Our water research group surveys fjords and practises in a fresh-water pool.
We want a small underwater glider robot that one person can launch, recover and look after.

1. We need 20 a year. Our workshop has an ordinary lathe and milling machine, and can buy in other work.
2. It must work to 200 m in sea water, in water as cold as 4 °C.
3. It must run four days on one charge while sampling at intervals, and recharge without being opened.
4. Ready to dive, it must fit a case 1,000 × 500 × 300 mm inside and weigh no more than 4 kg.
5. It carries one exchangeable optical sensor of up to 0.1 kg, looking ahead into open water. The sensor has a window 10 mm across and 6 long, a body 16 mm across and 38 long, and an M10 × 1 stem 30 long. A 2.5 mm cable with a plug leaves the stem.
6. It must pitch at least 25° nose down and nose up, and turn to both sides. Nothing that moves may be exposed to weed or fishing line.
7. At full depth it must go from its heaviest to its lightest state within two minutes.
8. At the surface it must find its position, report over the mobile network and talk to a phone nearby.
9. After a leak, a low battery or a timeout it must surface by itself. On deck, one person must be able to stop all drives without opening it.
10. We must be able to re-trim it for fresh water, sea water or another sensor without opening the dry part.
11. Students service it with hand tools, and must be able to run every drive with the inside in view.

---

## What 200 m and four days ask

The sea presses with 2 MPa. I allow about 1% of the displacement as buoyancy each way, 33 mL. That gives 0.033 × 1.025 × 9.81 = 0.33 N to glide on. One climb from the heaviest state moves 67 mL of oil.

A four-cell pack holds 14.4 V × 3.5 Ah = 50 Wh, of which I count 46 as usable. Over 96 h that allows 0.48 W on average, so holding depth, pitch or roll may cost nothing.

## Four choices that set the layout

| Choice | Taken | Alternative | Why it loses |
|---|---|---|---|
| Changing volume | Pump moves oil into an outside bladder | Piston driven against the sea | A 44 mm piston puts 3.0 kN on its screw; a 20 mm one needs only 630 N but 213 mm of stroke |
| Steering | Battery slides and swings | Separate moving mass | Another 0.35 kg needs 0.34 L more hull, 77 mm of length |
| Hull | 75 × 2.5 aluminium tube | Clear polycarbonate, same size | It buckles near 0.2 MPa, about 20 m down |
| Oil store | Spring-loaded piston | Plain bag in the hull | Cold hull air at 0.83 bar, less 0.1 in the line, is under the pump's 0.8 |

Rudders fall out at once: they move outside.

From the tip aft come the sensor, bladder, end cap, pump with the radio board above its motor, reservoir, the other two boards, battery cradle, rear cap and tail. The bladder lies in the flooded nose, where its growth helps to lift the nose for the climb.

## A tube that must not buckle

For a long round tube, 2E/(1 − ν²) × (t/D)³ = 2 × 69,000/0.89 × (2.5/72.5)³ gives about 6.4 MPa, three times the load. Hoop stress at the 2.25 mm seal lands is 2 × 37.5/2.25 = 33 MPa.

Each cap carries two O-rings in a 70.5 mm bore. The tube's mouth is 72 mm, so the rings pass the screw holes without being cut. The sea pushes the caps home, and no moving shaft pierces them. Each cap has its own zinc anode.

## Feeding and holding the oil

The pump moves 0.1 mL a turn. At 500 rpm, 67 mL takes 80 s. Ideal torque at 2.1 MPa is 2.1 × 100/(2π) = 33 N mm; I budget 50 for losses, and the geared motor is rated at 150.

The 44 mm reservoir piston travels 22 mm each way. Its spring gives 82 to 38 N. At the end of a cold climb the pump sees 0.83 + (38 − 20)/152 − 0.1 = 0.85 bar absolute, with 20 N for seal friction. After standing, the seal takes 60 N, and a restart there would see 0.83 + (38 − 60)/152 = 0.69 bar, too little; the controller must first run the piston back to free it.

A check valve and a normally closed solenoid valve hold the oil without power. To dive, the solenoid opens a way round the check valve and the pump runs backward. Near the surface the oil would not return by itself against the spring. A relief valve across the pump opens at 26 bar. The resulting 4 kN runs from the reservoir's head to its circlip, and the frame carries none of it.

## One battery, two motions

The carriage weighs about 0.35 kg with battery and brass weight. It slides ±25 mm in a cradle that swings ±60°. I estimate 3.4 kg for the vehicle, with its centre of mass 4 mm under its centre of buoyancy. Pitch from the slide alone is atan(0.35 × 25/(3.4 × 4)) = 33°. Swinging the battery banks the vehicle by an estimated 21°, and the wings turn that into a curve.

| Axis | Needed | Given |
|---|---|---|
| Pump | 0.05 N m | 0.15 N m |
| Roll | 0.05 N m of gravity; 0.1 budgeted | 0.3 N m through a 20:60 gear pair |
| Pitch | 0.35 × 9.81 = 3.4 N held upright; 10 budgeted | 30 N through a 6 × 1 screw |

The screw's lead angle of about 3° locks the slide. The geared roll drive holds by friction. Two ball bearings carry the cradle. A pin stops it at 61°, before its plates reach the cage ties.

## Wings, antenna and trim

The wings span 426 mm. They bolt into a slit band clamped on the tube, so the pressure hull needs no extra holes. The fin is 3 mm polycarbonate, which bows and springs back when it lands on its tip. The antenna lies along the fin's top edge.

Four brass weights and a shim hang in a flooded pod and are changed from below. For fresh water, three weights and the shim come off: 3 × 26 + 7 = 85 g in water, against 3.35 L × 25 g/L = 84 g. Three slit rings on the sensor's stem, 21 g each in water, come off for a heavier sensor. For one of 0.1 kg the shim comes off too, 3 × 21 + 7 = 70 g over the 30 g sensor drawn, and one front weight goes to the rear.

## Pieces for twenty a year

No piece justifies hard tooling except the bladder's simple mould.

| Pieces | Material | Process and what it asks |
|---|---|---|
| Hull tube | Aluminium 6061-T6 | Sawn from precision tube; lands bored in a steady, then anodised and painted |
| Caps, reservoir, piston, spring seat, nipple, cage ties, roll stub | Aluminium 6061-T6 | Turned; fits that must run true share a chucking |
| Manifold, motor bell, cradle plates | Aluminium 6061-T6 | Milled; the manifold's cross-drillings are plugged |
| Frame spacers | Aluminium 6061-T6 | Drawn tube, faced as sets |
| Reservoir discs, bulkheads | Acetal | Milled from plate |
| Nose, band, wings, yoke, pod, trays, carriage | PA12 | Laser-sintered; closed rooms need powder holes |
| Fin | Polycarbonate | Routed sheet |
| Bladder | Nitrile rubber | Moulded round a core that must strip out |
| Nose float | Rigid foam | Turned |
| Roll gear; pinions | Aluminium 6061-T6; brass | Turned and hobbed |
| Trim weights, shim, rings, nut, carriage weight | Brass | Sawn or milled |
| Piston spring | Spring steel | Coiled |
| Boards | FR4 | Etched and soldered |

Pump, motors, valves, lead screw, bearings, connectors, sensors and battery are bought.

## Leads that twist, and a chassis that slides out

Six leads pass through the hollow front journal, where they only twist. The battery's three form a coil that opens and closes with the slide, clipped at both ends. Leads from the rear cap unplug at the stern.

Caps and drives are assembled in this order:

1. Fit the bladder, then the pump block, to the front cap.
2. Add reservoir, boards and roll bulkhead on three M4 rods; tighten, evacuate and fill with oil.
3. Add the cradle and rear bulkhead, and run every drive in the open.
4. Slide on the tube and the wings' band, close the rear cap and leave the hull at 0.9 bar.
5. Fit nose, wings, tail and pod, then ballast.

For service the tube comes off and the chassis stays whole. Notches in the cap rims take a blade.

## Brief against design

| Need | Verdict |
|---|---|
| 1. 20 a year | Met: one simple mould, otherwise general machines and bought-in work |
| 2. 200 m, 4 °C | To be tested; calculated buckling margin is three, inlet margin only 0.05 bar with the piston already moving; the charging connector dives with the rest, so it is ordered for 300 m with its cap on |
| 3. Four days; sealed charging | Endurance to be tested: 46 usable Wh/0.37 W estimated = 124 h. Charging met, by a sealed connector |
| 4. Case and 4 kg | Size met: 860 × 426 × 236 mm. Mass to be weighed: 3.1 kg from the bare outline, 3.4 kg estimated with wings and float |
| 5. Sensor | Met: bores of 10.3 and 16.3 mm take window and body, and the window stands 0.6 mm ahead of the nose's edge |
| 6. Pitch, turning, nothing exposed | Pitch 33° calculated (28° with a 0.1 kg sensor, whose trim takes 4 mm of the slide) and turning, both to be tested; nothing exposed: met, with the drives in the hull and the bladder behind 5 mm vents |
| 7. Two minutes | Met by calculation if slip takes under a third of the pump's flow: 80 s without any; to be timed at 2.1 MPa |
| 8. Radio | To be tested; antenna estimated 35 mm clear of calm water |
| 9. Surfacing; deck stop | Surfacing missed after a leak of more than 34 g, otherwise to be tested; deck stop to be tested: a magnet set in the pod, under a reed switch in the hull, cuts the drives |
| 10. Re-trim | Met; the sensor's rings need the nose off, not the dry hull |
| 11. Service | Met for opening the hull and running the drives; closing it at 0.9 bar and refilling the oil also need a vacuum pump. A hand-worked one must come with each glider and isn't among the parts yet; whether it empties the oil circuit well enough has to be tested |

These weak spots stay open. Endurance falls to an estimated 65 h if the sensors stay on, short of the 96, so the controller must switch them off between samples. The band, filter and pump motor have little lead-in, and several pieces are located by their screws alone; both need chamfers or locating edges drawn. Two motor drivers on the power board have no vias under their pads; each carries under 0.2 A, but the layout must gain them before release.

The gravest: there is no drop weight, so a dead battery at depth can mean a lost glider, and from neutral the bladder can lift only 34 g of leaked water. Before release the pod needs one, fitted and tried, that weighs well over the heaviest state's 34 g in water, with a float to balance it, as fresh-water trim leaves only 26 g of ballast there. A cell of its own must release it at a leak alarm or when the main battery fails, and the deck stop must not. The model still lacks the drop weight, its float and its release.

design.py (build123d, millimetres) builds the pieces and their assembly, and ends with product, the parts list, where each made piece names the folder of its shop programs. Its other words: bodies: what moves as one, the first standing still; joins: how the copies of a body hold; joints: a tree, each at 0 in the pose drawn; holds_by: the pair that keeps a setting, or hand, or load; stops: copies that meet at the end of a range; couples: gears, screws, belts and cables; springs: their two ends; cables: drawn only; order: each copy with the way it comes from, and how far; show: about six seconds of the product at work; yearly: how many are made in a year; spec: the ratings, loads, sizes and flows of such a product; drives: what moves each axis; tools: tool points with their payload; balances: it walks, flies, swims or balances; unit: two parts of one bought reducer or screw. Part 1 of 4:

FILE: design.py
"""Miniature underwater glider: an oil buoyancy engine, and a battery that slides for pitch and swings for roll.

X runs aft from the nose tip. Pieces of the hull are built in its cross-section: their x is the product's y (called u),
their y is the height over the hull's axis (v), and their z points aft.
"""
import math

from build123d import *


def mirrored(u, v):
    return [(-u, v), (u, v)]


# ---------------------------------------------------------------- Threads and fits
PITCH = {1.6: 0.35, 2: 0.4, 3: 0.5, 4: 0.7, 5: 0.8, 6: 0.75, 8: 1, 10: 1}  # M6 and up are the fine series of the ports
TAP_DRILL = {1.6: 1.25, 2: 1.6, 3: 2.5, 4: 3.3, 5: 4.2, 6: 5.3, 8: 7, 10: 9}
CLEAR = {1.6: 1.8, 2: 2.4, 3: 3.4, 4: 4.3}
DRILL_ANGLE = 140
SINK_D = 6.8  # ISO 10642 M3
NUT_AF, NUT_H = {3: 5.5, 4: 7}, {3: 2.4, 4: 3.2}
INSERT_D, INSERT_L = 4, 4  # M3 heat-set insert
TAPPING_PILOT = 1.7  # 2.2 mm thread-forming screw
EDGE = 0.3  # lead-in of bores and broken edges
PRINT_PLAY = 0.3
TIGHT_IN_ACETAL, TIGHT_IN_ALLOY = 0.05, 0.005  # outer rings, each shut in between a lip and its shaft's shoulder
SLIP, PUSH = 0.03, 0.01  # off the diameter of what is slipped or bonded in, and of journals
END_FLOAT = 0.4  # of the cradle and the lead screw between their bearings

# ---------------------------------------------------------------- Hull
HULL_R = 37.5
NOSE_L, NOSE_WALL = 170, 2
RIM = 3
TUBE_X, TUBE_L = NOSE_L + RIM, 557
TUBE_END = TUBE_X + TUBE_L
TUBE_WALL = 2.5  # precision-drawn cylinder tube: bore 70 H11
SEAL_BORE, SEAL_BORE_L = 70.5, 22  # H8
MOUTH_D, MOUTH_L, SEAL_LEAD = 72, 6.7, 1.3  # the O-rings clear the screw holes, then meet a 30 degree lead-in
LAND_RAMP = 0.4  # leads the frame's discs from the land into the bore
TUBE_SCREW_Z, TUBE_SCREW_ANGLES = 4.5, (75, 255)  # flush, outboard of the seals, and clear of the top rod's hole
NOSE_SCREW_X = 165.5
NOSE_VENTS, VENT_D = (100, 150), 5  # the nose floods from below and vents on top

# ---------------------------------------------------------------- Sensor and float in the nose
TIP_L, SENSOR_X = 24, 1  # the window lies in the nose's solid tip and looks ahead into open water
SENSOR_WINDOW, SENSOR_BODY, SENSOR_STEM = (10, 6), (16, 38), (10, 30)  # diameter and length; the stem is M10 x 1
SENSOR_SCREW_X, SENSOR_INSERT_R = 17, 13.5
STEM_X = SENSOR_X + SENSOR_WINDOW[1] + SENSOR_BODY[1]
PAYLOAD_RING, PAYLOAD_RINGS = (10.3, 24, 8), 3  # 21 g each in water; they come off for a heavier sensor, all three for one of 0.1 kg
PAYLOAD_NUT, CABLE_SLOT = (17, 5), 3  # across flats and height; rings and nut are slit, so that they go on over the 2.5 mm cable behind the stem
FLOAT_END, FLOAT_GRIP, FLOAT_PLAY = 160, 20, 0.2
FLOAT_NOTCH = (18, 20)  # room for the sensor's plug: diameter and depth
FLOAT_BORES, FLOAT_ROOM = (16.5, 25), ((32, 80), (50, 98))  # round sensor and rings; diameter and x of the cone that leaves the full bladder room

# ---------------------------------------------------------------- End caps
SPIGOT_R, SPIGOT_L, CAP_ROOM_R = SEAL_BORE / 2 - 0.03, 20, 31.5  # f7
COLLAR_R = MOUTH_D / 2 - 0.05
GROOVES, GROOVE_W, GROOVE_R = (9, 14), 3, SEAL_BORE / 2 - 2  # O-ring 66 x 2.5, squeezed 20%
CAP_PLATE = (-1, 8)
NOSE_SPIGOT_R, NOSE_SPIGOT_L, NOSE_ROOM_R = 34.9, 9, 31.5
REAR_PLATE_T, REAR_ROOM_R, REAR_THREAD = 8, 27, 4.8  # the sea presses each port onto its seal; the M3 holes of yoke and anode are blind
OIL_PORT = (0, -6)
YOKE_SPIGOT_R, YOKE_SPIGOT_L, YOKE_ROOM_R = 32.6, 6.5, 29.3
PRY_ANGLES, PRY_NOTCH = (90, 270), (20, 1.5, 2.5)  # two notches in each rim take a blade: the cutter's diameter, width, depth
SENSOR_PORT, ANODE_AT = mirrored(11, 20)  # all ports are M10 x 1
ANODE, REAR_ANODE_AT = (16, 8), (-21, 0)  # the anodised tube joins no metal to metal, so each cap has an anode of its own
REAR_PORTS = DEPTH_PORT, ANTENNA_PORT, RELIEF_PORT, CHARGE_PORT = [*mirrored(14, 15), *mirrored(14, -15)]
PORT_GRIP = (12, 15)  # plug, cap and plunger stand wholly clear of the yoke's hub and 18 apart, for finger and thumb above and below
CAP_X = TUBE_X + CAP_PLATE[1]

# ---------------------------------------------------------------- Band, wings, yoke and fin
BAND_X, BAND_L, BAND_WALL, BAND_TAPER = 594, 106, 2, (6, 0.9)
BAND_GAP, SLIT_ANGLE, PINCH_SCREWS, EAR = 1.2, -40, (612, 682), (14, 9, 11)  # the slit and its ears lie low on the far side
PINCH_R = HULL_R + BAND_WALL + EAR[1] / 2
LUG_X, LUG_U, LUG_HALF = 606, 53, 8
BAND_SCREWS, BAND_SCREW_U = (630, 649), 46.5
WING_X, WING_ROOT = 621, (75, 12)  # chord and thickness
WING_SPAN, WING_SWEEP, WING_TIP = 160, 105, (50, 9)
WING_CREST, WING_EDGE, WING_WALL, WING_BEVEL = 0.3, 1.2, 1, 3
TONGUE_INSET, TONGUE_DEPTH, TONGUE_T = 4, 12, 6
YOKE_X = TUBE_END + RIM
HUB_R, HUB_L, YOKE_SCREW_Z = 35, 12, 3.3
HUB_WINDOW = 17  # one window on each side, round its ports and the anode
YOKE_BOLTS, FOOT_W, FOOT_R = [*mirrored(8.5, 25), *mirrored(8.5, -25)], 7, 28.5  # they draw the yoke's foot onto the cap
CHEEK_U, CHEEK_V, CHEEK_KNEE, CHEEK_END = 5.5, 31, 772, 826  # two cheeks hold the fin's root over the hub's whole height
SPINE_R, SPINE_TIP_R, SPINE_END = 6.5, 3, 861
FIN_T = 3  # polycarbonate: landing on its tip it bows aside and springs back, which limits the load on the yoke
FIN_X, FIN_TIP_X, FIN_END, FIN_ROOT, FIN_TIP = 740, 773, 856, 34, 118
ROOT_SCREWS, SPINE_SCREWS = [(764, v) for v in (-23, 23)], [(x, 0) for x in (804, 838)]
FIN_SCREWS = [*ROOT_SCREWS, *SPINE_SCREWS]
ANTENNA_AT, ANTENNA_SIZE, ANTENNA_POCKET = (813, 101), (70, 22), 1.5  # let into the fin's far face; surfaced with the battery forward it is 35 mm clear of the water
FEED_X, FEED_V, FEED_W, FEED_BOSS = 830, 16, 4, (10, 5, 4)  # its flat lead runs down a groove to the cable
AXIS = FIN_TIP  # height of the hull's axis

# ---------------------------------------------------------------- Pod and straps
POD_X, POD_L, POD_DEPTH, POD_ROUND = 335, 221, 81, 13
POD_W, POD_WALL, POD_TOP = 60, 2, -26  # width and wall
POD_GAP, POD_FOOT = 3, 6  # it bears on its ends and bridges only, and air leaves each bay along the hull
POD_CHAMFER = (34, 37)
POD_NOTCH = (-52, 7, 9)  # height, depth, half its opening
STRAPS, STRAP_W, STRAP_T, STRAP_HEAD = (415, 479), 3.6, 1.2, (6, 6.5, 4.5)
BRIDGE, BRIDGE_R, BRIDGE_L = (14, -39), 4, 11  # the straps pass under two bridges in the pod
STOP_MAGNET, STOP_MAGNET_AT = (10, 20), (433.5, 24.5, -41)  # on deck a magnet snaps into this pocket under the reed switch
# Trim: with the piston and the battery at mid-travel it is neutral and level in sea water, both centres at x = 443, that of mass 4 mm
# under that of buoyancy. In water a weight counts 26 g and a shim 7 g. For fresh water the shim and one weight of each seat come off;
# with a sensor of 0.1 kg the rings and the shim come off and one front weight goes to the rear. What is left is 4 mm of offset of the battery.
WEIGHT, SHIM_T, WEIGHT_PITCH = (45, 20, 4), 1, 30
WEIGHT_STACKS = {377: (2, 1), 432: (1, 0), 487: (1, 0)}  # x of each seat: its weights and shims; a seat takes up to 12 mm
WEIGHT_V, WEIGHT_BAR = -66, (8, 6)  # the stacks hang from cross bars, and are changed from below

# ---------------------------------------------------------------- Buoyancy engine
# A spring behind the reservoir's piston feeds the pump, which needs 0.8 bar absolute. The hull is closed at 0.9 bar (0.83 to 0.87 at 4 C),
# 152 N on the piston make 1 bar, its seal takes 20 N running and 60 N after standing, and line and filter take 0.1 bar in cold oil.
# So the pump starts a climb on 1 bar, or on 0.85 from mid-stroke, and ends it on 0.85, and the running piston draws no air past its seal.
# To dive, the solenoid opens a way round the check valve and the pump runs backward, fed by the sea. The ranger ends both strokes before
# the piston's stops; if it fails or a valve weeps, the reservoir and its own circlip bear the relief valve's 26 bar (4 kN), and the frame none of it.
NIPPLE_NECK, NIPPLE_R, NIPPLE_L = 11, 13, 21
BLADDER_R, BLADDER_WALL, BLADDER_L = 16, 1.5, 48  # holds 38 mL as moulded: 5 mL collapsed, 71 mL stretched
TEAT_R, TEAT_L = 2, 7  # the bleed valve sits in the bladder's tip, which with the nose up is the top of the circuit
TEAT_END = BLADDER_L + BLADDER_R + BLADDER_WALL + TEAT_L
MANIFOLD_U, MANIFOLD_V, MANIFOLD_T, MANIFOLD_CORNER = 20.5, (-27, 15), 20, 9.5
MANIFOLD_SCREWS = [(u, v) for u in (-17, 17) for v in (-15, -1)]
GALLERY_D, NOSE_Z, SIDE_Z, PLUG_THREAD = 2.5, 4, 11.5, 4.5  # the levels of the valves' nose ports and side ports
VALVE_ROW = 8.5
SOLENOID, RELIEF, LINE = (13, VALVE_ROW), (0, VALVE_ROW), (-13, VALVE_ROW)
CAVITY_THREAD, CAVITY_STEP, SOLENOID_NOSE, RELIEF_NOSE = 6, 10, 5, 3.5
CAVITY_L, SEAT_L, SEAT_LEAD, REAM_STOCK = 17.5, 16.8, (0.4, 0.7), 0.2  # the seats of all three valves are reamed H7, behind a 30 degree lead-in
VALVE_HEX, COIL = 4, (7, 14, 20)  # the coil slips over the solenoid's stem once a socket has tightened it
PUMP = (0, -13)
PUMP_INLET, RELIEF_FEED, OUTLET_SEAT = (-8, PUMP[1]), (6, PUMP[1]), (2.75, PUMP[1])
PORT_D, PORT_L, PORT_SEAL = 4, 7, (6.5, 0.8)  # the pump shuts check valve and filter in; an O-ring 4 x 1 lies round the filter
REAMER_ROOM = CAVITY_L - SEAT_L
FRONT_PROBE_Z, PROBE_THREAD = 16.5, 4.7  # under the manifold, where water gathers in a dive
FACE_SEAL = (13, 1.2)  # O-ring 10 x 1.5
PUMP_W, PUMP_L, PUMP_PILOT, PUMP_HOLES = 27, 24, 22, 10
PUMP_SINK, PUMP_THREAD = 4, 6
PUMP_SCREWS = [(PUMP[0] + k * PUMP_HOLES, PUMP[1] + k * PUMP_HOLES) for k in (-1, 1)]
BELL_SCREWS = [(k * PUMP_HOLES, -k * PUMP_HOLES) for k in (-1, 1)]
BELL_L, BELL_WALL, BELL_WINDOW, BELL_WINDOW_Z = 27, 3, 14, 13
MOTOR_D, MOTOR_L, MOTOR_PILOT, MOTOR_PCD = 22, 62, 14, 17
COUPLING_L, COUPLING_SCREW = 18, 5
PUMP_X = CAP_X + MANIFOLD_T
BELL_X = PUMP_X + PUMP_L
MOTOR_X = BELL_X + BELL_L
FITTING_L, FITTING_GRIP = 14, 11
RESERVOIR_V, RESERVOIR_R, RESERVOIR_BORE, RESERVOIR_HEAD = -4, 23.5, 22, 4.5
SUMP_R, PISTON_STOP = 21, 6  # the piston stops on a ledge, so that line and fill valve stay open to each other under it
STROKE, PISTON_L, PISTON_CROWN = 22, 27, 3  # 22 mm each way on the 44 mm bore is 33 mL
SPRING_WIRE, SPRING_D, SPRING_COILS, SPRING_FREE = 2, 33, 5.5, 106  # 1 N/mm: 82 N with the reservoir full, 38 N with it empty
SPRING_L = PISTON_L - PISTON_CROWN + STROKE
SEAT_T, SEAT_BOSS, SEAT_EYE, SEAT_VENTS = 2, (28, 2), 8, (4, [(0, v) for v in (-9.5, 9.5)])  # the ranger looks through the eye of the spring's seat
SEAT_Z = PISTON_STOP + 2 * STROKE + PISTON_L
CLIP_Z = SEAT_Z + SEAT_T
CLIP_BORE, CLIP_T, CLIP_GROOVE, CLIP_MARGIN = 45, 1.75, (47.5, 1.85), 3.75  # DIN 472 45 x 1.75
RESERVOIR_L = CLIP_Z + CLIP_T + CLIP_MARGIN
CLIP_COLLAR = (25, 6)  # radius, and how far it begins ahead of the clip
PISTON_CORD, PISTON_SQUEEZE = 3, 0.5  # O-ring 38 x 3: 17%, and 10% with cord, stretch, turning and the guide rings' play all against it
PISTON_GROOVE = (6, 4, RESERVOIR_BORE - PISTON_CORD + PISTON_SQUEEZE)  # from the crown, width, root radius
GUIDE_RING, RING_GROOVE_W, RING_PLAY, RING_LAND = (2.5, 1.55), 2.65, 0.03, 1.5  # ISO 10766 wear rings, one at each end of the piston
RING_GROOVES, RING_ROOT = (RING_LAND, PISTON_L - RING_LAND - RING_GROOVE_W), RESERVOIR_BORE - GUIDE_RING[1] - RING_PLAY
FILL = (-LINE[0], LINE[1])

# ---------------------------------------------------------------- Frame
DISC_R, DISC_T, DISC_RECESS = 34.75, 6, 2
SIDE_RODS, TOP_ROD = mirrored(26, 9), (0, 27)  # the third rod gives the frame the depth to carry itself out of the tube
FRAME_RODS, FRAME_ROD_L, FRAME_THREAD = [*SIDE_RODS, TOP_ROD], 345, 5
# Each rod clamps the same column of three metal spacers, so the frame stays square: 300 N a nut shortens each by 0.15 mm,
# and 18 K of cooling takes 30 N. The trays only ride on the spacers.
SLEEVE_D, SPACER_D, SPACER_WALL = 8.3, 6, 0.8
WASHER_D, WASHER_T = 8, 0.5  # ISO 7092 M4: they hold the pressure on the acetal discs to 8 MPa
FRONT_DISC_X = 311
RESERVOIR_X = FRONT_DISC_X + DISC_T - DISC_RECESS
REAR_DISC_X = RESERVOIR_X + RESERVOIR_L - DISC_RECESS
TRAY_X = REAR_DISC_X + DISC_T
TOP_WAY, SIDE_WAY = (7.8, 22.5, 7), (26.5, -4, 11)  # pairs of cable notches: middle, floor and width; floor, height and width
RANGER_SCREWS, PROBE = mirrored(8, 0), (0, -31)

# ---------------------------------------------------------------- Roll and pitch
ROLL, TRAVEL, LEAD = 60, 25, 1
MODULE, BACKLASH, PINION_TEETH, GEAR_TEETH = 0.6, 0.06, 20, 60
PINION_HUB_D, PINION_HUB_L, PINION_W, PINION_STANDS = 10, 4, 4, 1.9
GEAR_W, GEAR_GAP, BULKHEAD_T, PLATE_T = 5.5, 11, 7, 4
MOTOR_WEB, N20_HOLES, N20_CAN = 1.5, 4.5, 15
ROLL_MOTOR_L, PITCH_MOTOR_L, ENCODER_L = 33, 30, 6  # the 1000:1 gearbox is 12 long, the 100:1 is 9
ROLL_MOTOR = (0, -MODULE * (PINION_TEETH + GEAR_TEETH) / 2)
SCREW_AT = (0, 15)
PITCH_MOTOR = (MODULE * PINION_TEETH, SCREW_AT[1])
ROLL_BEARING, STUB_BEARING, SCREW_BEARING = (12, 21, 5), (8, 16, 5), (3, 7, 3)  # 6801, 688, 683
HUB_BORE, HUB_PILOT, HUB_SCREWS = 8, (12, 3), mirrored(13, 0)
STOP_PIN_R, STOP_SLOT = 14, (4, 4, ROLL - 1)  # the slot's width, depth and half angle: the pin meets its ends at 61 degrees
STUB_PIN, MAGNET = 6, (6, 3)
GUIDES, GUIDE_D, GUIDE_SEAT, BUSH = mirrored(25.5, -10), 5, 1, (7, 10)
TIES, TIE_D, TIE_SEAT, TIE_THREAD = mirrored(16, 26), 6, 1.5, 8
PACK_V, PACK_W, PACK_L, CELL_R = -11.5, 37.6, 67, 9.4
PACK_PLUG, PACK_PLUG_AT = (9.9, 14.3, 6.1), (1, -1.5)  # JST S3B-XH-A with its plug, which lies flat on the pack, its leads downward
PLUG_WINDOW, PLUG_WINDOW_AT = (18, 27), (3.5, -3.5)  # in the carriage's front, with room to draw the plug
PAD, PAD_V, PAD_FITTED, HATCH_L = (24, 12, 3), -21.5, 2, 13
CARRIAGE_WALL, CARRIAGE_FRONT, LEAD_ROOM = 1.5, 2, 10
CARRIAGE_L = CARRIAGE_FRONT + PACK_L + PAD_FITTED
BALLAST_R, BALLAST_V, BALLAST_T, BALLAST_SCREWS = 34, -13.5, 16, mirrored(22.6, -19.3)
NUT_Z, NUT_LUG, NUT_HOLES, NUT_D, NUT_FLANGE = 16, 8, 7.3, 9, 3
NUT_FLOAT, NUT_SPACER = 1, (3, 3.1, 5.5, 0.8)  # the nut floats on two flanged spacers and follows the screw: sleeve and flange, diameter and length
COIL_R, LEAD_D = 10.2, 1.2  # the battery's three leads are set to a coil, and clamped side by side at both its ends
COIL_SLACK = 1.5  # the free turn's radius is larger by so much, and leaves the leads slack at the aft stop
CLIP_EAR, CLIP_W, CLIP_GAP, CLIP_PAD = 2.5, 4.5, 1, 3.5  # each clip squeezes the leads by 0.2 against its seat
LEAD_CLIP, CARRIAGE_CLIP = [(-17.5, PACK_V + side * 2.5) for side in (-1, 1)]  # they pass each other at the forward stop
VANE_U, SWITCH_SCREW_V = -14, 17.5
ANGLE_SCREWS = mirrored(11, 0)
CRADLE_X, CRADLE_L = 529, LEAD_ROOM + CARRIAGE_L + BALLAST_T + 2 * TRAVEL
CRADLE_END = CRADLE_X + CRADLE_L
CARRIAGE_X = CRADLE_X + LEAD_ROOM + TRAVEL
BULKHEAD_END = CRADLE_X - PLATE_T - GEAR_GAP
BULKHEAD_X = BULKHEAD_END - BULKHEAD_T
REAR_BULKHEAD_X = CRADLE_END + PLATE_T + GEAR_GAP
TIE_L = REAR_BULKHEAD_X - BULKHEAD_END + 2 * TIE_SEAT
STAYS, STAY_D, STAY_SEAT = mirrored(20.5, 6), 2, 2  # they keep the cradle's leads off the carriage and the screw
STAY_L = CRADLE_L + 2 * STAY_SEAT
TIE_BUNDLE, STAY_BUNDLE = (3.8, 5.1), (1.7, 2.2)  # diameter of the laced leads, and their distance from the rod's axis
TIE_BUNDLE_ANGLE, STAY_BUNDLE_ANGLE = 148, 115  # on the far side; the near side mirrors it
TIE_LACINGS, STAY_LACINGS, TAPE = (545, 590, 635), (550, 618), (2, 0.3)
COUPLERS, COUPLER_V, COUPLER_L = mirrored(22, 4), 6, 10  # the rear cap's leads unplug here

# ---------------------------------------------------------------- Boards
BOARD_T, BOARD_HOLE, BOARD_INSET, BOSS_D = 1.6, 2.4, 4, 5.5
CONTROL_BOARD, POWER_BOARD, RADIO_BOARD = (90, 40), (90, 52), (72, 36)
BOARDS_X, RADIO_X = 450, 262
CONTROL_V, POWER_V, RADIO_V = 3, -6, 17  # undersides; the power board hangs face down
DECK_T, MAIN_DECK_V, FRONT_DECK_V = 2, -2.5, 13
PLUG_H = 8
# Keyed JST sockets as (x, y, angle, ways) on their boards; those of battery and charger are XH, the others are PH.
# The fluorometer's 5 V plug alone has five ways, and the charging lead's alone is a two-way XH, so that neither mates with another socket.
XH_PITCH, XH_BODY = 2.5, (4.9, 5.75)
CONTROL_SOCKETS = {"link": (-34, 0, 90, 16), "fluorometer": (-24, -16, 0, 5), "ranger": (-12, -16, 0, 4), "front leak": (-2, -16, 0, 2),
                   "rear leak": (6, -16, 0, 2), "depth": (16, -16, 0, 4), "angle": (28, -16, 0, 4), "radio": (-21, 16, 0, 7),
                   "front limit": (20, 16, 0, 3), "rear limit": (30, 16, 0, 3)}
# The power board's link is turned half round, so that pin 1 lies under pin 1 and the flat cable needs no twist.
POWER_SOCKETS = {"link": (-34, 0, 270, 16), "pump": (-14, -13, 0, 8), "valve": (2, -21, 0, 2), "roll": (14, 0, 90, 6),
                 "pitch": (32, 13, 0, 6)}
BATTERY_SOCKET, CHARGE_SOCKET = (33, -11, 0, 3), (22, -21, 0, 2)
RADIO_SOCKET = (31, 0, 90, 7)  # side entry
COAX_SOCKETS = [(-32, y) for y in (-7, 0, 7)]

# ================================================================ Features
UP = (Align.CENTER, Align.CENTER, Align.MIN)
DOWN = (Align.CENTER, Align.CENTER, Align.MAX)


def polar(r, angle):
    return r * math.cos(math.radians(angle)), r * math.sin(math.radians(angle))


def level(z, points, facing=1):
    """Places on a face at height z that looks up (1) or down (-1)."""
    return Locations(*[Location((u, v, z), (0 if facing > 0 else 180, 0, 0)) for u, v in points])


def mouth(point, outward):
    return Location(Plane(origin=point, z_dir=outward))


def radial(r, angle, z):
    """A place on a round face about the z axis that looks outward."""
    return Rot(0, 0, angle) * Pos(r, 0, z) * Rot(0, 90, 0)


def rod(d, z0, z1, at=(0, 0), mode=Mode.ADD):
    with Locations((*at, z0)):
        Cylinder(d / 2, z1 - z0, align=UP, mode=mode)


def turn(profile, mode=Mode.ADD):
    """Revolves a list of (radius, z) about the piece's z axis."""
    revolve(Plane.XZ * Face(Wire.make_polygon([(r, z, 0) for r, z in profile])), Axis.Z, mode=mode)


def bore(d, depth, lead=0):
    """A flat-bottomed hole at the current places, with a lead-in."""
    Cylinder(d / 2, depth, align=DOWN, mode=Mode.SUBTRACT)
    if lead:
        Cone(d / 2, d / 2 + lead, lead, align=DOWN, mode=Mode.SUBTRACT)


def point_length(d):
    return d / 2 / math.tan(math.radians(DRILL_ANGLE / 2))


def drill(d, depth):
    """A drilled hole that ends in the drill's point."""
    bore(d, depth)
    with Locations((0, 0, -depth)):
        Cone(0, d / 2, point_length(d), align=DOWN, mode=Mode.SUBTRACT)


def drilled_depth(size, thread):
    return thread + 2 * PITCH[size]


def tap(size, thread):
    """A blind tapped hole."""
    bore(size, thread)
    drill(TAP_DRILL[size], drilled_depth(size, thread))


def countersink(depth):
    """For an M3 countersunk screw."""
    bore(CLEAR[3], depth, (SINK_D - CLEAR[3]) / 2)


def hexagon(af, z0, z1, mode=Mode.ADD):
    corners = [(*polar(af / math.sqrt(3), 60 * k), z0) for k in range(6)]
    extrude(Face(Wire.make_polygon(corners)), z1 - z0, dir=(0, 0, 1), mode=mode)


def nut_pocket(depth):
    """For an M3 nut, at the current places."""
    corners = [(*polar((NUT_AF[3] + PRINT_PLAY) / math.sqrt(3), 60 * k), 0) for k in range(6)]
    add(Solid.extrude(Face(Wire.make_polygon(corners)), (0, 0, -depth)), mode=Mode.SUBTRACT)


def gear_face(teeth, phase=0):
    """Involute spur gear, 20 degrees, with the middle of a tooth at the angle phase."""
    pitch_r = MODULE * teeth / 2
    base, root, tip = pitch_r * math.cos(math.radians(20)), pitch_r - 1.25 * MODULE, pitch_r + MODULE
    involute = lambda r: math.sqrt(max((r / base) ** 2 - 1, 0)) - math.acos(min(base / r, 1))
    half = lambda r: math.degrees((math.pi * MODULE / 2 - BACKLASH) / (2 * pitch_r) + involute(pitch_r) - involute(r))
    radii = [root + (tip - root) * k / 4 for k in range(5)]
    edges = []
    for k in range(teeth):
        middle, following = phase + 360 * k / teeth, phase + 360 * (k + 1) / teeth
        rising = [Vector(*polar(r, middle - half(r))) for r in radii]
        falling = [Vector(*polar(r, middle + half(r))) for r in radii[::-1]]
        edges += [Edge.make_spline(rising), Edge.make_line(rising[-1], falling[0]), Edge.make_spline(falling),
                  Edge.make_line(falling[-1], Vector(*polar(root, following - half(root))))]
    return Face(Wire(edges))


# ================================================================ Outside
def make_nose():
    """Flooded fairing over the bladder, with the fluorometer's seat in its tip; z = 0 is its rim."""
    with BuildPart() as nose:
        with BuildSketch(Plane.XZ):
            Ellipse(HULL_R, NOSE_L)
            Ellipse(NOSE_SPIGOT_R + 0.1, NOSE_L - NOSE_WALL, mode=Mode.SUBTRACT)
            Rectangle(HULL_R + 1, NOSE_L + 1, align=(Align.MIN, Align.MAX), mode=Mode.INTERSECT)
        revolve(axis=Axis.Z)
        with BuildSketch(Plane.XZ):
            Ellipse(HULL_R - NOSE_WALL / 2, NOSE_L - NOSE_WALL / 2)
            with Locations((0, TIP_L - NOSE_L)):
                Rectangle(HULL_R, TIP_L, align=(Align.MIN, Align.MAX), mode=Mode.INTERSECT)
        revolve(axis=Axis.Z)
        with level(TIP_L - NOSE_L, [(0, 0)]):
            bore(SENSOR_BODY[0] + PRINT_PLAY, TIP_L - SENSOR_X - SENSOR_WINDOW[1], 0.5)
            bore(SENSOR_WINDOW[0] + PRINT_PLAY, TIP_L)
        with Locations(mouth((0, -HULL_R, SENSOR_SCREW_X - NOSE_L), (0, -1, 0))):
            bore(INSERT_D, HULL_R - SENSOR_INSERT_R + INSERT_L)
            bore(CLEAR[3], HULL_R)
        with level(0, [(0, 0)]):
            bore(2 * NOSE_SPIGOT_R + PRINT_PLAY, NOSE_SPIGOT_L + 1, 0.5)
        with Locations(*[mouth((0, side * HULL_R, x - NOSE_L), (0, side, 0)) for x in NOSE_VENTS for side in (1, -1)]):
            bore(VENT_D, 10)
        with Locations(mouth((0, HULL_R, NOSE_SCREW_X - NOSE_L), (0, 1, 0))):
            bore(CLEAR[3], 5)
        with Locations(mouth((0, -HULL_R, NOSE_SCREW_X - NOSE_L), (0, -1, 0))):
            countersink(5)
    return nose.part


FLOAT_AXES = (NOSE_SPIGOT_R + 0.1 - FLOAT_PLAY, NOSE_L - NOSE_WALL - FLOAT_PLAY)
FLOAT_FRONT, FLOAT_BACK = TIP_L + FLOAT_PLAY - NOSE_L, FLOAT_END - NOSE_L
FLOAT_STEP = STEM_X - 1 - NOSE_L
FLOAT_CONE = [(d / 2, x - NOSE_L) for d, x in FLOAT_ROOM]


def float_radius(z):
    return FLOAT_AXES[0] * math.sqrt(1 - (z / FLOAT_AXES[1]) ** 2)


def make_nose_float():
    """A cup of rigid closed-cell foam rated for 300 m: it carries the sensor and part of the pod's ballast."""
    with BuildPart() as cup:
        with BuildSketch(Plane.XZ):
            Ellipse(*FLOAT_AXES)
            with Locations((0, FLOAT_BACK)):
                Rectangle(float_radius(FLOAT_BACK - FLOAT_GRIP), FLOAT_BACK - FLOAT_FRONT, align=(Align.MIN, Align.MAX), mode=Mode.INTERSECT)
        revolve(axis=Axis.Z)
        turn([(0, FLOAT_CONE[0][1]), *FLOAT_CONE, (FLOAT_CONE[1][0], 0), (0, 0)], Mode.SUBTRACT)
        for d, z in zip(FLOAT_BORES, (FLOAT_FRONT, FLOAT_STEP)):
            rod(d, z, 0, mode=Mode.SUBTRACT)
        with level(FLOAT_BACK, [SENSOR_PORT]):
            bore(*FLOAT_NOTCH)
        with Locations(*[mouth((0, HULL_R, x - NOSE_L), (0, 1, 0)) for x in NOSE_VENTS]):
            bore(VENT_D, 2 * HULL_R)
    return cup.part


def cable_slot(long):
    """From the bore out toward +y."""
    Box(CABLE_SLOT, PAYLOAD_RING[1], long, align=(Align.CENTER, Align.MIN, Align.MIN), mode=Mode.SUBTRACT)


def make_payload_ring():
    inner, outer, long = PAYLOAD_RING
    with BuildPart() as weight:
        rod(outer, 0, long)
        with level(long, [(0, 0)]):
            bore(inner, long)
        cable_slot(long)
    return weight.part


def make_payload_nut():
    """M10 x 1, slit through one flat."""
    af, high = PAYLOAD_NUT
    with BuildPart() as nut:
        hexagon(af, 0, high)
        with level(high, [(0, 0)]):
            bore(SENSOR_STEM[0], high)
        cable_slot(high)
    return nut.part


def make_hull_tube():
    with BuildPart() as tube:
        rod(2 * HULL_R, 0, TUBE_L)
        rod(2 * (HULL_R - TUBE_WALL), 0, TUBE_L, mode=Mode.SUBTRACT)
        seat = [(0, 0), (MOUTH_D / 2, 0), (MOUTH_D / 2, MOUTH_L), (SEAL_BORE / 2, MOUTH_L + SEAL_LEAD), (SEAL_BORE / 2, SEAL_BORE_L),
                (HULL_R - TUBE_WALL, SEAL_BORE_L + LAND_RAMP), (0, SEAL_BORE_L + LAND_RAMP)]
        for end, way in ((0, 1), (TUBE_L, -1)):
            turn([(r, end + way * z) for r, z in seat], Mode.SUBTRACT)
        with Locations(*[radial(HULL_R, angle, z) for z in (TUBE_SCREW_Z, TUBE_L - TUBE_SCREW_Z) for angle in TUBE_SCREW_ANGLES]):
            countersink(2 * TUBE_WALL)
    return tube.part


SLIT = Rot(SLIT_ANGLE, 0, 0)


def make_aft_band():
    """Slit sleeve with a slotted lug for each wing; two screws across the slit draw it shut on the hull. Built along x."""
    lug_end, outer = WING_X + WING_ROOT[0], HULL_R + BAND_WALL
    with BuildPart() as lugs:
        with BuildSketch():
            half = [(LUG_X, HULL_R - 3), (WING_X, LUG_U), (lug_end, LUG_U), (BAND_X + BAND_L - 1, HULL_R - 3)]
            Polygon(*[(x - BAND_X, -u) for x, u in half], *[(x - BAND_X, u) for x, u in half[::-1]], align=None)
        extrude(amount=LUG_HALF, both=True)
        fillet(lugs.edges().filter_by(lambda e: abs(e.center().Y) > HULL_R and abs(e.center().Z) > 5), 3)
    with BuildPart() as ear:
        with Locations((0, -1.5, 0)):
            Box(EAR[0], EAR[1] + 3, EAR[2])
        fillet(ear.edges().filter_by(Axis.Z).group_by(Axis.Y)[-1], EAR[1] / 2)
    with BuildPart() as band:
        with BuildSketch() as wall:
            Polygon((0, 0), (BAND_L, 0), (BAND_L, outer - BAND_TAPER[1]), (BAND_L - BAND_TAPER[0], outer), (0, outer), align=None)
            fillet(wall.vertices().group_by(Axis.Y)[-1], 1.2)
        revolve(axis=Axis.X)
        add(lugs.part)
        pinches = [SLIT * Pos(x - BAND_X, PINCH_R, 0) for x in PINCH_SCREWS]
        with Locations(*pinches):
            add(ear.part)
        with Locations(*[place * Pos(0, 0, EAR[2] / 2) for place in pinches]):
            bore(CLEAR[3], EAR[2])
            nut_pocket(NUT_H[3])
        with Locations(mouth((BAND_L, 0, 0), (1, 0, 0))):
            bore(2 * HULL_R + 0.04, BAND_L, 0.3)
        with Locations(SLIT):
            Box(BAND_L, LUG_U, BAND_GAP, align=(Align.MIN, Align.MIN, Align.CENTER), mode=Mode.SUBTRACT)
        with Locations(*[(WING_X + WING_ROOT[0] / 2 - BAND_X, side * LUG_U, 0) for side in (-1, 1)]):
            Box(WING_ROOT[0] - 2 * TONGUE_INSET + PRINT_PLAY, 2 * (TONGUE_DEPTH + PRINT_PLAY), TONGUE_T + PRINT_PLAY, mode=Mode.SUBTRACT)
        with level(-LUG_HALF, [(x - BAND_X, side * BAND_SCREW_U) for x in BAND_SCREWS for side in (-1, 1)], -1):
            bore(CLEAR[3], 2 * LUG_HALF)
            nut_pocket(NUT_H[3] + 0.4)
    return band.part


def wing_station(y):
    """Leading edge, chord and thickness so far out from the root."""
    share = y / WING_SPAN
    return WING_SWEEP * share, *[root + (tip - root) * share for root, tip in zip(WING_ROOT, WING_TIP)]


def foil(y, inset=0):
    """The wing's symmetric section so far out from the root, or what lies so far inside it."""
    lead, chord, thick = wing_station(y)
    crest, half = lead + WING_CREST * chord, thick / 2 - inset
    trail = crest + (1 - WING_CREST) * chord * math.sqrt(1 - 2 * inset / (thick - WING_EDGE))
    with BuildSketch(Plane.XZ.offset(-y)) as section:
        with BuildLine():
            EllipticalCenterArc((crest, 0), WING_CREST * chord - 2 * inset, half, start_angle=90, arc_size=180)
            for side in (-1, 1):
                TangentArc((crest, side * half), (trail, side * WING_EDGE / 2), tangent=(1, 0))
            Line((trail, -WING_EDGE / 2), (trail, WING_EDGE / 2))
        make_face()
    return section.sketch


def wing_core():
    """The room inside a wing."""
    sections = [foil(y, WING_WALL) for y in (2, WING_SPAN - WING_BEVEL - 1)]
    with BuildPart() as core:
        loft(sections, ruled=True)
    return core.part


def make_wing():
    """A swept shell that fits either side. Rigid foam is poured in through its tongue, and the air leaves at its tip."""
    sections, core = [foil(0), foil(WING_SPAN - WING_BEVEL), foil(WING_SPAN, WING_BEVEL / 2)], wing_core()
    tip_lead, tip_chord, _ = wing_station(WING_SPAN)
    with BuildPart() as wing:
        loft(sections, ruled=True)
        with Locations((WING_ROOT[0] / 2, 0, 0)):
            Box(WING_ROOT[0] - 2 * TONGUE_INSET, TONGUE_DEPTH, TONGUE_T, align=(Align.CENTER, Align.MAX, Align.CENTER))
        chamfer(wing.edges().group_by(Axis.Y)[0], 0.6)
        add(core, mode=Mode.SUBTRACT)
        with level(TONGUE_T / 2, [(x - WING_X, BAND_SCREW_U - LUG_U) for x in BAND_SCREWS]):
            bore(CLEAR[3], TONGUE_T)
        with BuildSketch(Plane.XZ.offset(TONGUE_DEPTH)):
            with Locations((0.6 * WING_ROOT[0], 0)):
                SlotOverall(18, TONGUE_T / 2)
        extrude(amount=-TONGUE_DEPTH - 3, mode=Mode.SUBTRACT)
        with Locations(mouth((tip_lead + WING_CREST * tip_chord, WING_SPAN, 0), (0, 1, 0))):
            bore(4, WING_BEVEL + 2)
    return wing.part


def hub_windows():
    """One on each side, round the two ports and the anode's place between them."""
    with BuildSketch() as windows:
        with BuildSketch() as window:
            Polygon(DEPTH_PORT, REAR_ANODE_AT, RELIEF_PORT, align=None)
            offset(amount=HUB_WINDOW / 2)
        mirror(window.sketch, Plane.YZ)
    return windows.sketch


def make_tail_yoke():
    """A hub on the rear cap's spigot, bolted down by its foot; two cheeks and the slit spine between them hold the fin."""
    tip, fin_z, fin_end = SPINE_END - YOKE_X, FIN_X - YOKE_X, FIN_END - YOKE_X
    windows, deep = hub_windows(), YOKE_SPIGOT_L + PRINT_PLAY
    with BuildPart() as spine:
        turn([(0, HUB_L - 1), (SPINE_R, HUB_L - 1), (SPINE_R, fin_end - 13), (SPINE_TIP_R, fin_end), (SPINE_TIP_R, tip), (0, tip)])
        fillet(spine.edges().sort_by(Axis.Z)[-1], SPINE_TIP_R - 0.5)
    with BuildPart() as cheeks:
        with BuildSketch(Plane.YZ) as side_view:
            half = [(CHEEK_V, HUB_L - 3), (CHEEK_V, CHEEK_KNEE - YOKE_X), (SPINE_R / 2, CHEEK_END - YOKE_X)]
            Polygon(*half, *[(-v, z) for v, z in half[::-1]], align=None)
            fillet(side_view.vertices().group_by(Axis.Y)[1], 20)
        extrude(amount=CHEEK_U, both=True)
        fillet(cheeks.edges().filter_by(lambda e: abs(e.center().X) > CHEEK_U / 2 and abs(e.center().Y) > SPINE_R), 2)
    with BuildPart() as yoke:
        rod(2 * HUB_R, 0, HUB_L)
        fillet(yoke.edges().sort_by(Axis.Z)[-1], 3)
        with level(0, [(0, 0)], -1):
            bore(2 * YOKE_SPIGOT_R + PRINT_PLAY, deep, 0.4)
        with BuildSketch():
            Rectangle(2 * CHEEK_U, 2 * FOOT_R)
            with Locations(*[(0, v) for u, v in YOKE_BOLTS if u > 0]):
                SlotCenterToCenter(2 * YOKE_BOLTS[1][0], FOOT_W)
            Circle(YOKE_ROOM_R - PRINT_PLAY, mode=Mode.INTERSECT)
        extrude(amount=deep)
        extrude(windows, HUB_L, dir=(0, 0, 1), mode=Mode.SUBTRACT)
        add(cheeks.part)
        add(spine.part)
        with level(HUB_L, YOKE_BOLTS):
            bore(CLEAR[3], HUB_L)
        with Locations((0, 0, fin_z - PRINT_PLAY)):
            Box(FIN_T + PRINT_PLAY, 3 * HUB_R, fin_end - fin_z + 2 * PRINT_PLAY, align=UP, mode=Mode.SUBTRACT)
        with Locations(*[mouth((0, side * HUB_R, YOKE_SCREW_Z), (0, side, 0)) for side in (1, -1)]):
            bore(CLEAR[3], HUB_R - YOKE_ROOM_R)
        with Locations(*[mouth((-CHEEK_U, v, x - YOKE_X), (-1, 0, 0)) for x, v in FIN_SCREWS]):
            countersink(2 * SPINE_R)
            Cylinder(SINK_D / 2, SPINE_R, align=UP, mode=Mode.SUBTRACT)
        with Locations(*[mouth((SPINE_R, v, x - YOKE_X), (1, 0, 0)) for x, v in FIN_SCREWS]):
            nut_pocket(NUT_H[3] + 0.4)
    return yoke.part


def antenna_patch(grow=0):
    with BuildSketch() as patch:
        with Locations((ANTENNA_AT[0] - FIN_X, ANTENNA_AT[1])):
            RectangleRounded(ANTENNA_SIZE[0] + 2 * grow, ANTENNA_SIZE[1] + 2 * grow, 3.5 + grow)
    return patch.sketch


FEED_ENDS = [(FEED_X - FIN_X, v) for v in (ANTENNA_AT[1], FEED_V)]


def antenna_outline(grow=0):
    """The patch with its lead, in the fin's coordinates."""
    patch = antenna_patch(grow)
    with BuildSketch() as outline:
        add(patch)
        with Locations((FEED_X - FIN_X, (ANTENNA_AT[1] + FEED_V) / 2)):
            SlotCenterToCenter(ANTENNA_AT[1] - FEED_V, FEED_W + 2 * grow, rotation=90)
    return outline.sketch


def make_fin():
    """Flat in its own x and y; x = 0 is the leading edge at the root, z = 0 the far face."""
    pocket = antenna_outline()
    with BuildPart() as fin:
        with BuildSketch() as outline:
            half = [(0, -FIN_ROOT), (FIN_TIP_X - FIN_X, -FIN_TIP), (FIN_END - FIN_X, -FIN_TIP)]
            Polygon(*half, *[(x, -v) for x, v in half[::-1]], align=None)
            fillet(outline.vertices(), 1.5)
            with Locations(*[(x - FIN_X, v) for x, v in FIN_SCREWS]):
                Circle(CLEAR[3] / 2, mode=Mode.SUBTRACT)
        extrude(amount=FIN_T)
        extrude(pocket, ANTENNA_POCKET, dir=(0, 0, 1), mode=Mode.SUBTRACT)
    return fin.part


def strap_outline(grow):
    """Round the hull and under the pod's bridge."""
    u, v = BRIDGE
    normal = math.degrees(math.atan2(v, u) + math.acos((HULL_R - BRIDGE_R) / math.hypot(u, v)))
    on_hull = Vector(*polar(HULL_R + grow, normal))
    side, corner, under = (Vector(u, v) + Vector(*polar(BRIDGE_R + grow, a)) for a in (normal, (normal - 90) / 2, -90))
    flip = lambda p: Vector(-p.X, p.Y)
    return Face(Wire([Edge.make_three_point_arc(on_hull, (0, HULL_R + grow), flip(on_hull)), Edge.make_line(flip(on_hull), flip(side)),
                      Edge.make_three_point_arc(flip(side), flip(corner), flip(under)), Edge.make_line(flip(under), under),
                      Edge.make_three_point_arc(under, corner, side), Edge.make_line(side, on_hull)]))


def make_strap(heads):
    """Cable ties drawn tight, with their heads at the given angles."""
    with BuildPart() as head:
        Box(*STRAP_HEAD, align=UP)
        fillet(head.edges().filter_by(lambda e: e.center().Z > 0.1), 1)
    with BuildPart() as strap:
        extrude(strap_outline(STRAP_T), STRAP_W / 2, both=True)
        extrude(strap_outline(0), STRAP_W / 2, both=True, mode=Mode.SUBTRACT)
        with Locations(*[Plane((*polar(HULL_R + 0.1, a), 0), (0, 0, 1), (*polar(1, a), 0)).location for a in heads]):
            add(head.part)
    return strap.part


def pod_body(wall):
    """The pod's outer body, or the room that lies so far inside it. Built along x, z = 0 on the hull's axis."""
    long, high = POD_CHAMFER
    notch_v, deep, half = POD_NOTCH
    with BuildPart() as body:
        with BuildSketch(Plane.XZ):
            Polygon((0, 0), (0, -POD_DEPTH), (POD_L - long, -POD_DEPTH), (POD_L, high - POD_DEPTH), (POD_L, 0), align=None)
            if wall:
                offset(amount=-wall, kind=Kind.INTERSECTION)
        extrude(amount=POD_W / 2 - wall, both=True)
        fillet(body.edges().filter_by(lambda e: e.center().Z < -5), POD_ROUND - wall)
        with BuildSketch(Plane.XZ) as notch:
            with Locations((1.3 * wall, notch_v)):
                Polygon((-deep, -2 * half), (deep + 0.7, 0), (-deep, 2 * half), align=None)
            fillet(notch.vertices().sort_by(Axis.X)[-1], 2 + wall)
        extrude(amount=POD_W, both=True, mode=Mode.SUBTRACT)
    return body.part


WEIGHT_SCREWS = [(x + side * WEIGHT_PITCH / 2, 0) for x in WEIGHT_STACKS for side in (-1, 1)]


def magnet_pocket(grow):
    """Lies along the hull, and opens in the pod's far wall."""
    (d, long), (x, u, v) = STOP_MAGNET, STOP_MAGNET_AT
    with BuildPart() as pocket:
        with BuildSketch(Plane.YZ.offset(x - POD_X)):
            with Locations((u, v)):
                Circle(d / 2 + grow)
                Rectangle(POD_W / 2 - u, d - 0.6 + 2 * grow, align=(Align.MIN, Align.CENTER))
            Rectangle(POD_W, 2 * POD_DEPTH, mode=Mode.INTERSECT)
        extrude(amount=long / 2 + grow, both=True)
    return pocket.part


def make_pod():
    """Flooded ballast pod, open to the hull above and under each stack of weights."""
    outer, room, holder, pocket = pod_body(0), pod_body(POD_WALL), magnet_pocket(1.6), magnet_pocket(PRINT_PLAY / 2)
    bays = [POD_FOOT, *[x - POD_X + side * BRIDGE_L / 2 for x in STRAPS for side in (-1, 1)], POD_L - POD_FOOT]
    with BuildPart() as bars:
        with level(WEIGHT_V, [(x - POD_X, u) for x, u in WEIGHT_SCREWS]):
            Box(WEIGHT_BAR[0], POD_W - POD_WALL, WEIGHT_BAR[1], align=UP)
    with BuildPart() as pod:
        add(outer)
        add(room, mode=Mode.SUBTRACT)
        with Locations(*[(x - POD_X, 0, BRIDGE[1] - BRIDGE_R - 4) for x in STRAPS]):
            Box(BRIDGE_L, POD_W - POD_WALL, HULL_R, align=UP)
        add(bars.part)
        with level(WEIGHT_V, [(x - POD_X, u) for x, u in WEIGHT_SCREWS], -1):
            bore(INSERT_D, INSERT_L + 0.5)
            bore(CLEAR[3], WEIGHT_BAR[1])
        with BuildSketch(Plane.XY.offset(-POD_DEPTH)):
            with Locations(*[(x - POD_X, 0) for x in WEIGHT_STACKS]):
                RectangleRounded(WEIGHT[0] + 3, WEIGHT[1] + 3, 2)
        extrude(amount=POD_WALL, mode=Mode.SUBTRACT)
        add(holder)
        add(pocket, mode=Mode.SUBTRACT)
        with Locations((-1, 0, POD_TOP)):
            Box(POD_L + 2, 2 * POD_W, HULL_R, align=(Align.MIN, Align.CENTER, Align.MIN), mode=Mode.SUBTRACT)
        for r, x0, x1 in [(HULL_R, -1, POD_L + 1), *[(HULL_R + POD_GAP, *bay) for bay in zip(bays[::2], bays[1::2])]]:
            with Locations(mouth((x1, 0, 0), (1, 0, 0))):
                bore(2 * r, x1 - x0)
        for x in STRAPS:
            with BuildSketch(Plane.YZ.offset(x - POD_X)):
                add(strap_outline(STRAP_T + 0.8))
                add(strap_outline(0), mode=Mode.SUBTRACT)
            extrude(amount=STRAP_W / 2 + 0.5, both=True, mode=Mode.SUBTRACT)
        with Locations(*[mouth((x, 0, -HULL_R), (way, 0, 0)) for x, way in ((0, -1), (POD_L, 1))]):
            bore(2 * VENT_D, POD_FOOT)  # air leaves here when it is pitched
    return pod.part


def trim_plate(thickness):
    with BuildPart() as weight:
        Box(*WEIGHT[:2], thickness, align=UP)
        with level(thickness, mirrored(WEIGHT_PITCH / 2, 0)):
            bore(CLEAR[3], thickness)
    return weight.part


def make_trim_weight():
    return trim_plate(WEIGHT[2])


def make_trim_shim():
    return trim_plate(SHIM_T)


# ================================================================ End caps
def spigot_profile():
    """From the rim to the spigot's end, with its lead-in; z = 0 is the tube's end."""
    return [(HULL_R, -RIM + EDGE), (HULL_R, 0), (COLLAR_R, 0), (COLLAR_R, MOUTH_L - 0.2), (SPIGOT_R, MOUTH_L + 1),
            (SPIGOT_R, SPIGOT_L - 2), (SPIGOT_R - 0.55, SPIGOT_L)]

CAP_FRONT = -RIM - NOSE_SPIGOT_L
FRONT_CAP_PROFILE = [(0, CAP_PLATE[0]), (NOSE_ROOM_R, CAP_PLATE[0]), (NOSE_ROOM_R, CAP_FRONT), (NOSE_SPIGOT_R - 0.5, CAP_FRONT),
                     (NOSE_SPIGOT_R, CAP_FRONT + 0.5), (NOSE_SPIGOT_R, -RIM), (HULL_R - EDGE, -RIM), *spigot_profile(),
                     (CAP_ROOM_R, SPIGOT_L), (CAP_ROOM_R, CAP_PLATE[1]), (0, CAP_PLATE[1])]
CAP_BACK = -RIM - YOKE_SPIGOT_L
REAR_CAP_PROFILE = [(0, -RIM), (YOKE_ROOM_R, -RIM), (YOKE_ROOM_R, CAP_BACK), (YOKE_SPIGOT_R - 0.5, CAP_BACK), (YOKE_SPIGOT_R, CAP_BACK + 0.5),
                    (YOKE_SPIGOT_R, -RIM), (HULL_R - EDGE, -RIM), *spigot_profile(), (CAP_ROOM_R, SPIGOT_L), (CAP_ROOM_R, CAP_PLATE[1]),
                    (REAR_ROOM_R, CAP_PLATE[1]), (REAR_ROOM_R, REAR_PLATE_T - RIM), (0, REAR_PLATE_T - RIM)]
TUBE_SINK_D, TUBE_THREAD, MANIFOLD_THREAD = 4, 5.3, 5.8
PRY_R = HULL_R - PRY_NOTCH[2] + PRY_NOTCH[0] / 2
REAR_SCREW_ANGLES = [180 - angle for angle in TUBE_SCREW_ANGLES]  # the rear cap looks the other way


def grooves_screws_and_notches(screw_angles):
    for z in GROOVES:
        turn([(GROOVE_R, z), (HULL_R, z), (HULL_R, z + GROOVE_W), (GROOVE_R, z + GROOVE_W)], Mode.SUBTRACT)
    with Locations(*[radial(COLLAR_R, angle, TUBE_SCREW_Z) for angle in screw_angles]):
        tap(3, TUBE_THREAD)
        bore(3, 1, (TUBE_SINK_D - 3) / 2)
    with level(0, [polar(PRY_R, angle) for angle in PRY_ANGLES]):
        bore(*PRY_NOTCH[:2])


def make_front_cap():
    with BuildPart() as cap:
        turn(FRONT_CAP_PROFILE)
        grooves_screws_and_notches(TUBE_SCREW_ANGLES)
        with level(CAP_PLATE[1], [SENSOR_PORT]):
            bore(10, CAP_PLATE[1] - CAP_PLATE[0])
        with level(CAP_PLATE[0], [ANODE_AT], -1):
            tap(3, MANIFOLD_THREAD)
        with level(CAP_PLATE[1], [OIL_PORT]):
            bore(8, CAP_PLATE[1] - CAP_PLATE[0])
            bore(*FACE_SEAL)
        with level(CAP_PLATE[0], [OIL_PORT], -1):
            bore(*FACE_SEAL)
        with level(CAP_PLATE[1], MANIFOLD_SCREWS):
            tap(3, MANIFOLD_THREAD)
        with level(CAP_PLATE[1], FRAME_RODS):
            tap(4, FRAME_THREAD + 0.6)
        with Locations(*[mouth((0, side * NOSE_SPIGOT_R, NOSE_SCREW_X - TUBE_X), (0, side, 0)) for side in (1, -1)]):
            bore(3, 5)
    return cap.part


REAR_TAPS = [*YOKE_BOLTS, (-REAR_ANODE_AT[0], REAR_ANODE_AT[1])]


def make_rear_cap():
    with BuildPart() as cap:
        turn(REAR_CAP_PROFILE)
        grooves_screws_and_notches(REAR_SCREW_ANGLES)
        with level(-RIM, REAR_PORTS, -1):
            bore(10, REAR_PLATE_T)
        with level(-RIM, REAR_TAPS, -1):
            tap(3, REAR_THREAD)
        with Locations(*[mouth((0, side * YOKE_SPIGOT_R, -RIM - YOKE_SCREW_Z), (0, side, 0)) for side in (1, -1)]):
            bore(3, 5)
    return cap.part


# ================================================================ Buoyancy engine
NIPPLE_THREAD, NIPPLE_PINS = 8, mirrored(10.5, 0)
NIPPLE_PROFILE = [(1.5, NIPPLE_THREAD), (3.3, NIPPLE_THREAD), (4, NIPPLE_THREAD - 0.7), (4, 2), (3.3, 2), (3.3, 0), (10, 0), (10, 2 - NIPPLE_NECK),
                  (NIPPLE_R + 2, 2 - NIPPLE_NECK), (NIPPLE_R + 2, -NIPPLE_NECK), (NIPPLE_R, -NIPPLE_NECK), (NIPPLE_R, 2 - NIPPLE_L),
                  (NIPPLE_R + 0.4, 2 - NIPPLE_L), (NIPPLE_R + 0.4, 1 - NIPPLE_L), (NIPPLE_R - 0.2, -NIPPLE_L), (8, -NIPPLE_L), (8, -NIPPLE_NECK),
                  (1.5, -NIPPLE_NECK)]


def make_bladder_nipple():
    """M8 x 1 into the cap; a bead keeps the bladder's neck behind its clamp."""
    with BuildPart() as nipple:
        turn(NIPPLE_PROFILE)
        with level(-NIPPLE_L, NIPPLE_PINS, -1):
            drill(2.5, 4)  # for a face spanner
    return nipple.part


def bladder_body(grow):
    """The bladder's inside, grown by so much; z = 0 is its mouth."""
    neck, belly, shoulder = NIPPLE_R + grow, BLADDER_R + grow, NIPPLE_NECK - NIPPLE_L - 1
    with BuildPart() as body:
        with BuildSketch(Plane.XZ) as half:
            with BuildLine():
                Polyline((0, -BLADDER_L - belly), (0, 0), (neck, 0), (neck, shoulder), (belly, shoulder - 8), (belly, -BLADDER_L))
                RadiusArc((belly, -BLADDER_L), (0, -BLADDER_L - belly), belly)
            make_face()
            fillet(half.vertices().filter_by(lambda p: shoulder - 9 < p.Y < -1), 5)
        revolve(axis=Axis.Z)
        rod(2 * (TEAT_R + grow), -TEAT_END, -BLADDER_L)
        fillet(body.edges().filter_by(GeomType.CIRCLE).filter_by(lambda e: e.arc_center.Z < -BLADDER_L - BLADDER_R / 2).sort_by(Axis.Z)[-1], 2.5 - grow)
    return body.part


def make_bladder():
    outside, inside = bladder_body(BLADDER_WALL), bladder_body(0)
    with BuildPart() as bladder:
        add(outside)
        add(inside, mode=Mode.SUBTRACT)
    return bladder.part


# Each gallery: its mouth, the way out of it, and its length.
GALLERIES = [((PUMP_INLET[0], MANIFOLD_V[1], SIDE_Z), (0, 1, 0), MANIFOLD_V[1] - PUMP_INLET[1]),  # reservoir: the pump's inlet
             ((-MANIFOLD_U, VALVE_ROW, SIDE_Z), (-1, 0, 0), MANIFOLD_U + RELIEF[0]),  # reservoir: line and the relief valve's side
             ((RELIEF_FEED[0], MANIFOLD_V[1], NOSE_Z), (0, 1, 0), MANIFOLD_V[1] - RELIEF_FEED[1]),  # pump: its outlet, ahead of the check valve
             ((MANIFOLD_U, VALVE_ROW, NOSE_Z), (1, 0, 0), MANIFOLD_U - RELIEF[0]),  # pump: the noses of both valves
             ((PUMP[0], MANIFOLD_V[0], NOSE_Z), (0, -1, 0), OIL_PORT[1] - MANIFOLD_V[0]),  # bladder: from the check valve
             ((MANIFOLD_U, OIL_PORT[1], SIDE_Z), (1, 0, 0), MANIFOLD_U - OIL_PORT[0]),  # bladder: across
             ((SOLENOID[0], MANIFOLD_V[1], SIDE_Z), (0, 1, 0), MANIFOLD_V[1] - OIL_PORT[1])]  # bladder: the solenoid's side
CHECK_SEAT_Z = MANIFOLD_T - FACE_SEAL[1]


def seat_lead_in(d):
    Cone(d / 2, d / 2 + SEAT_LEAD[0], SEAT_LEAD[1], align=DOWN, mode=Mode.SUBTRACT)


def manifold_outline():
    with BuildSketch() as outline:
        with Locations((0, sum(MANIFOLD_V) / 2)):
            Rectangle(2 * MANIFOLD_U, MANIFOLD_V[1] - MANIFOLD_V[0])
        chamfer(outline.vertices().group_by(Axis.Y)[0], MANIFOLD_CORNER)
        fillet(outline.vertices(), 1.5)
    return outline.sketch


def make_manifold():
    """Reservoir, filter, pump, check valve, bladder; the solenoid opens a way round the check valve.

    The relief valve lies across the pump and guards it both ways; behind the two shut valves the sea cannot open it."""
    outline = manifold_outline()
    with BuildPart() as block:
        extrude(outline, MANIFOLD_T)
        with level(MANIFOLD_T, MANIFOLD_SCREWS):
            bore(CLEAR[3], MANIFOLD_T)
        with level(MANIFOLD_T, PUMP_SCREWS):
            tap(3, PUMP_THREAD)
        for place, seat in ((OUTLET_SEAT, FACE_SEAL), (PUMP_INLET, PORT_SEAL)):
            with level(MANIFOLD_T, [place]):
                bore(*seat)
        with level(MANIFOLD_T, [PUMP, PUMP_INLET]):
            bore(PORT_D, PORT_L)
        with level(MANIFOLD_T, [PUMP]):
            bore(PORT_D - REAM_STOCK, PORT_L + REAMER_ROOM)
        with level(CHECK_SEAT_Z, [PUMP]):
            seat_lead_in(PORT_D)
        for ports, floor in (([PUMP, RELIEF_FEED], NOSE_Z), ([PUMP_INLET], SIDE_Z)):
            with level(MANIFOLD_T, ports):
                drill(GALLERY_D, MANIFOLD_T - floor + 0.5)
        for place, thread, nose in ((SOLENOID, 8, SOLENOID_NOSE), (RELIEF, 6, RELIEF_NOSE)):
            with level(MANIFOLD_T, [place]):
                bore(thread, CAVITY_THREAD)
                bore(TAP_DRILL[thread], CAVITY_STEP + 0.5)
                bore(nose, SEAT_L)
                drill(nose - REAM_STOCK, CAVITY_L)
            with level(MANIFOLD_T - CAVITY_STEP - 0.5, [place]):
                seat_lead_in(nose)
        with Locations(mouth((0, MANIFOLD_V[0], FRONT_PROBE_Z), (0, -1, 0))):
            tap(2, PROBE_THREAD)
        with level(MANIFOLD_T, [LINE]):
            bore(5, 5)
            drill(TAP_DRILL[5], MANIFOLD_T - SIDE_Z + 1.5)
        with level(0, [OIL_PORT], -1):
            drill(GALLERY_D, SIDE_Z + 0.5)
        for point, outward, length in GALLERIES:
            with Locations(mouth(point, outward)):
                bore(3, PLUG_THREAD)
                drill(GALLERY_D, length + 0.5)
    return block.part


MOTOR_SCREWS = [polar(MOTOR_PCD / 2, a) for a in (90, 210, 330)]
MOTOR_SCREW_HOLE = 2.2  # the gearhead's own pattern; the 0.4 web toward the pilot carries no load


def pump_outline():
    with BuildSketch() as outline:
        RectangleRounded(PUMP_W, PUMP_W, 3)
    return outline.sketch
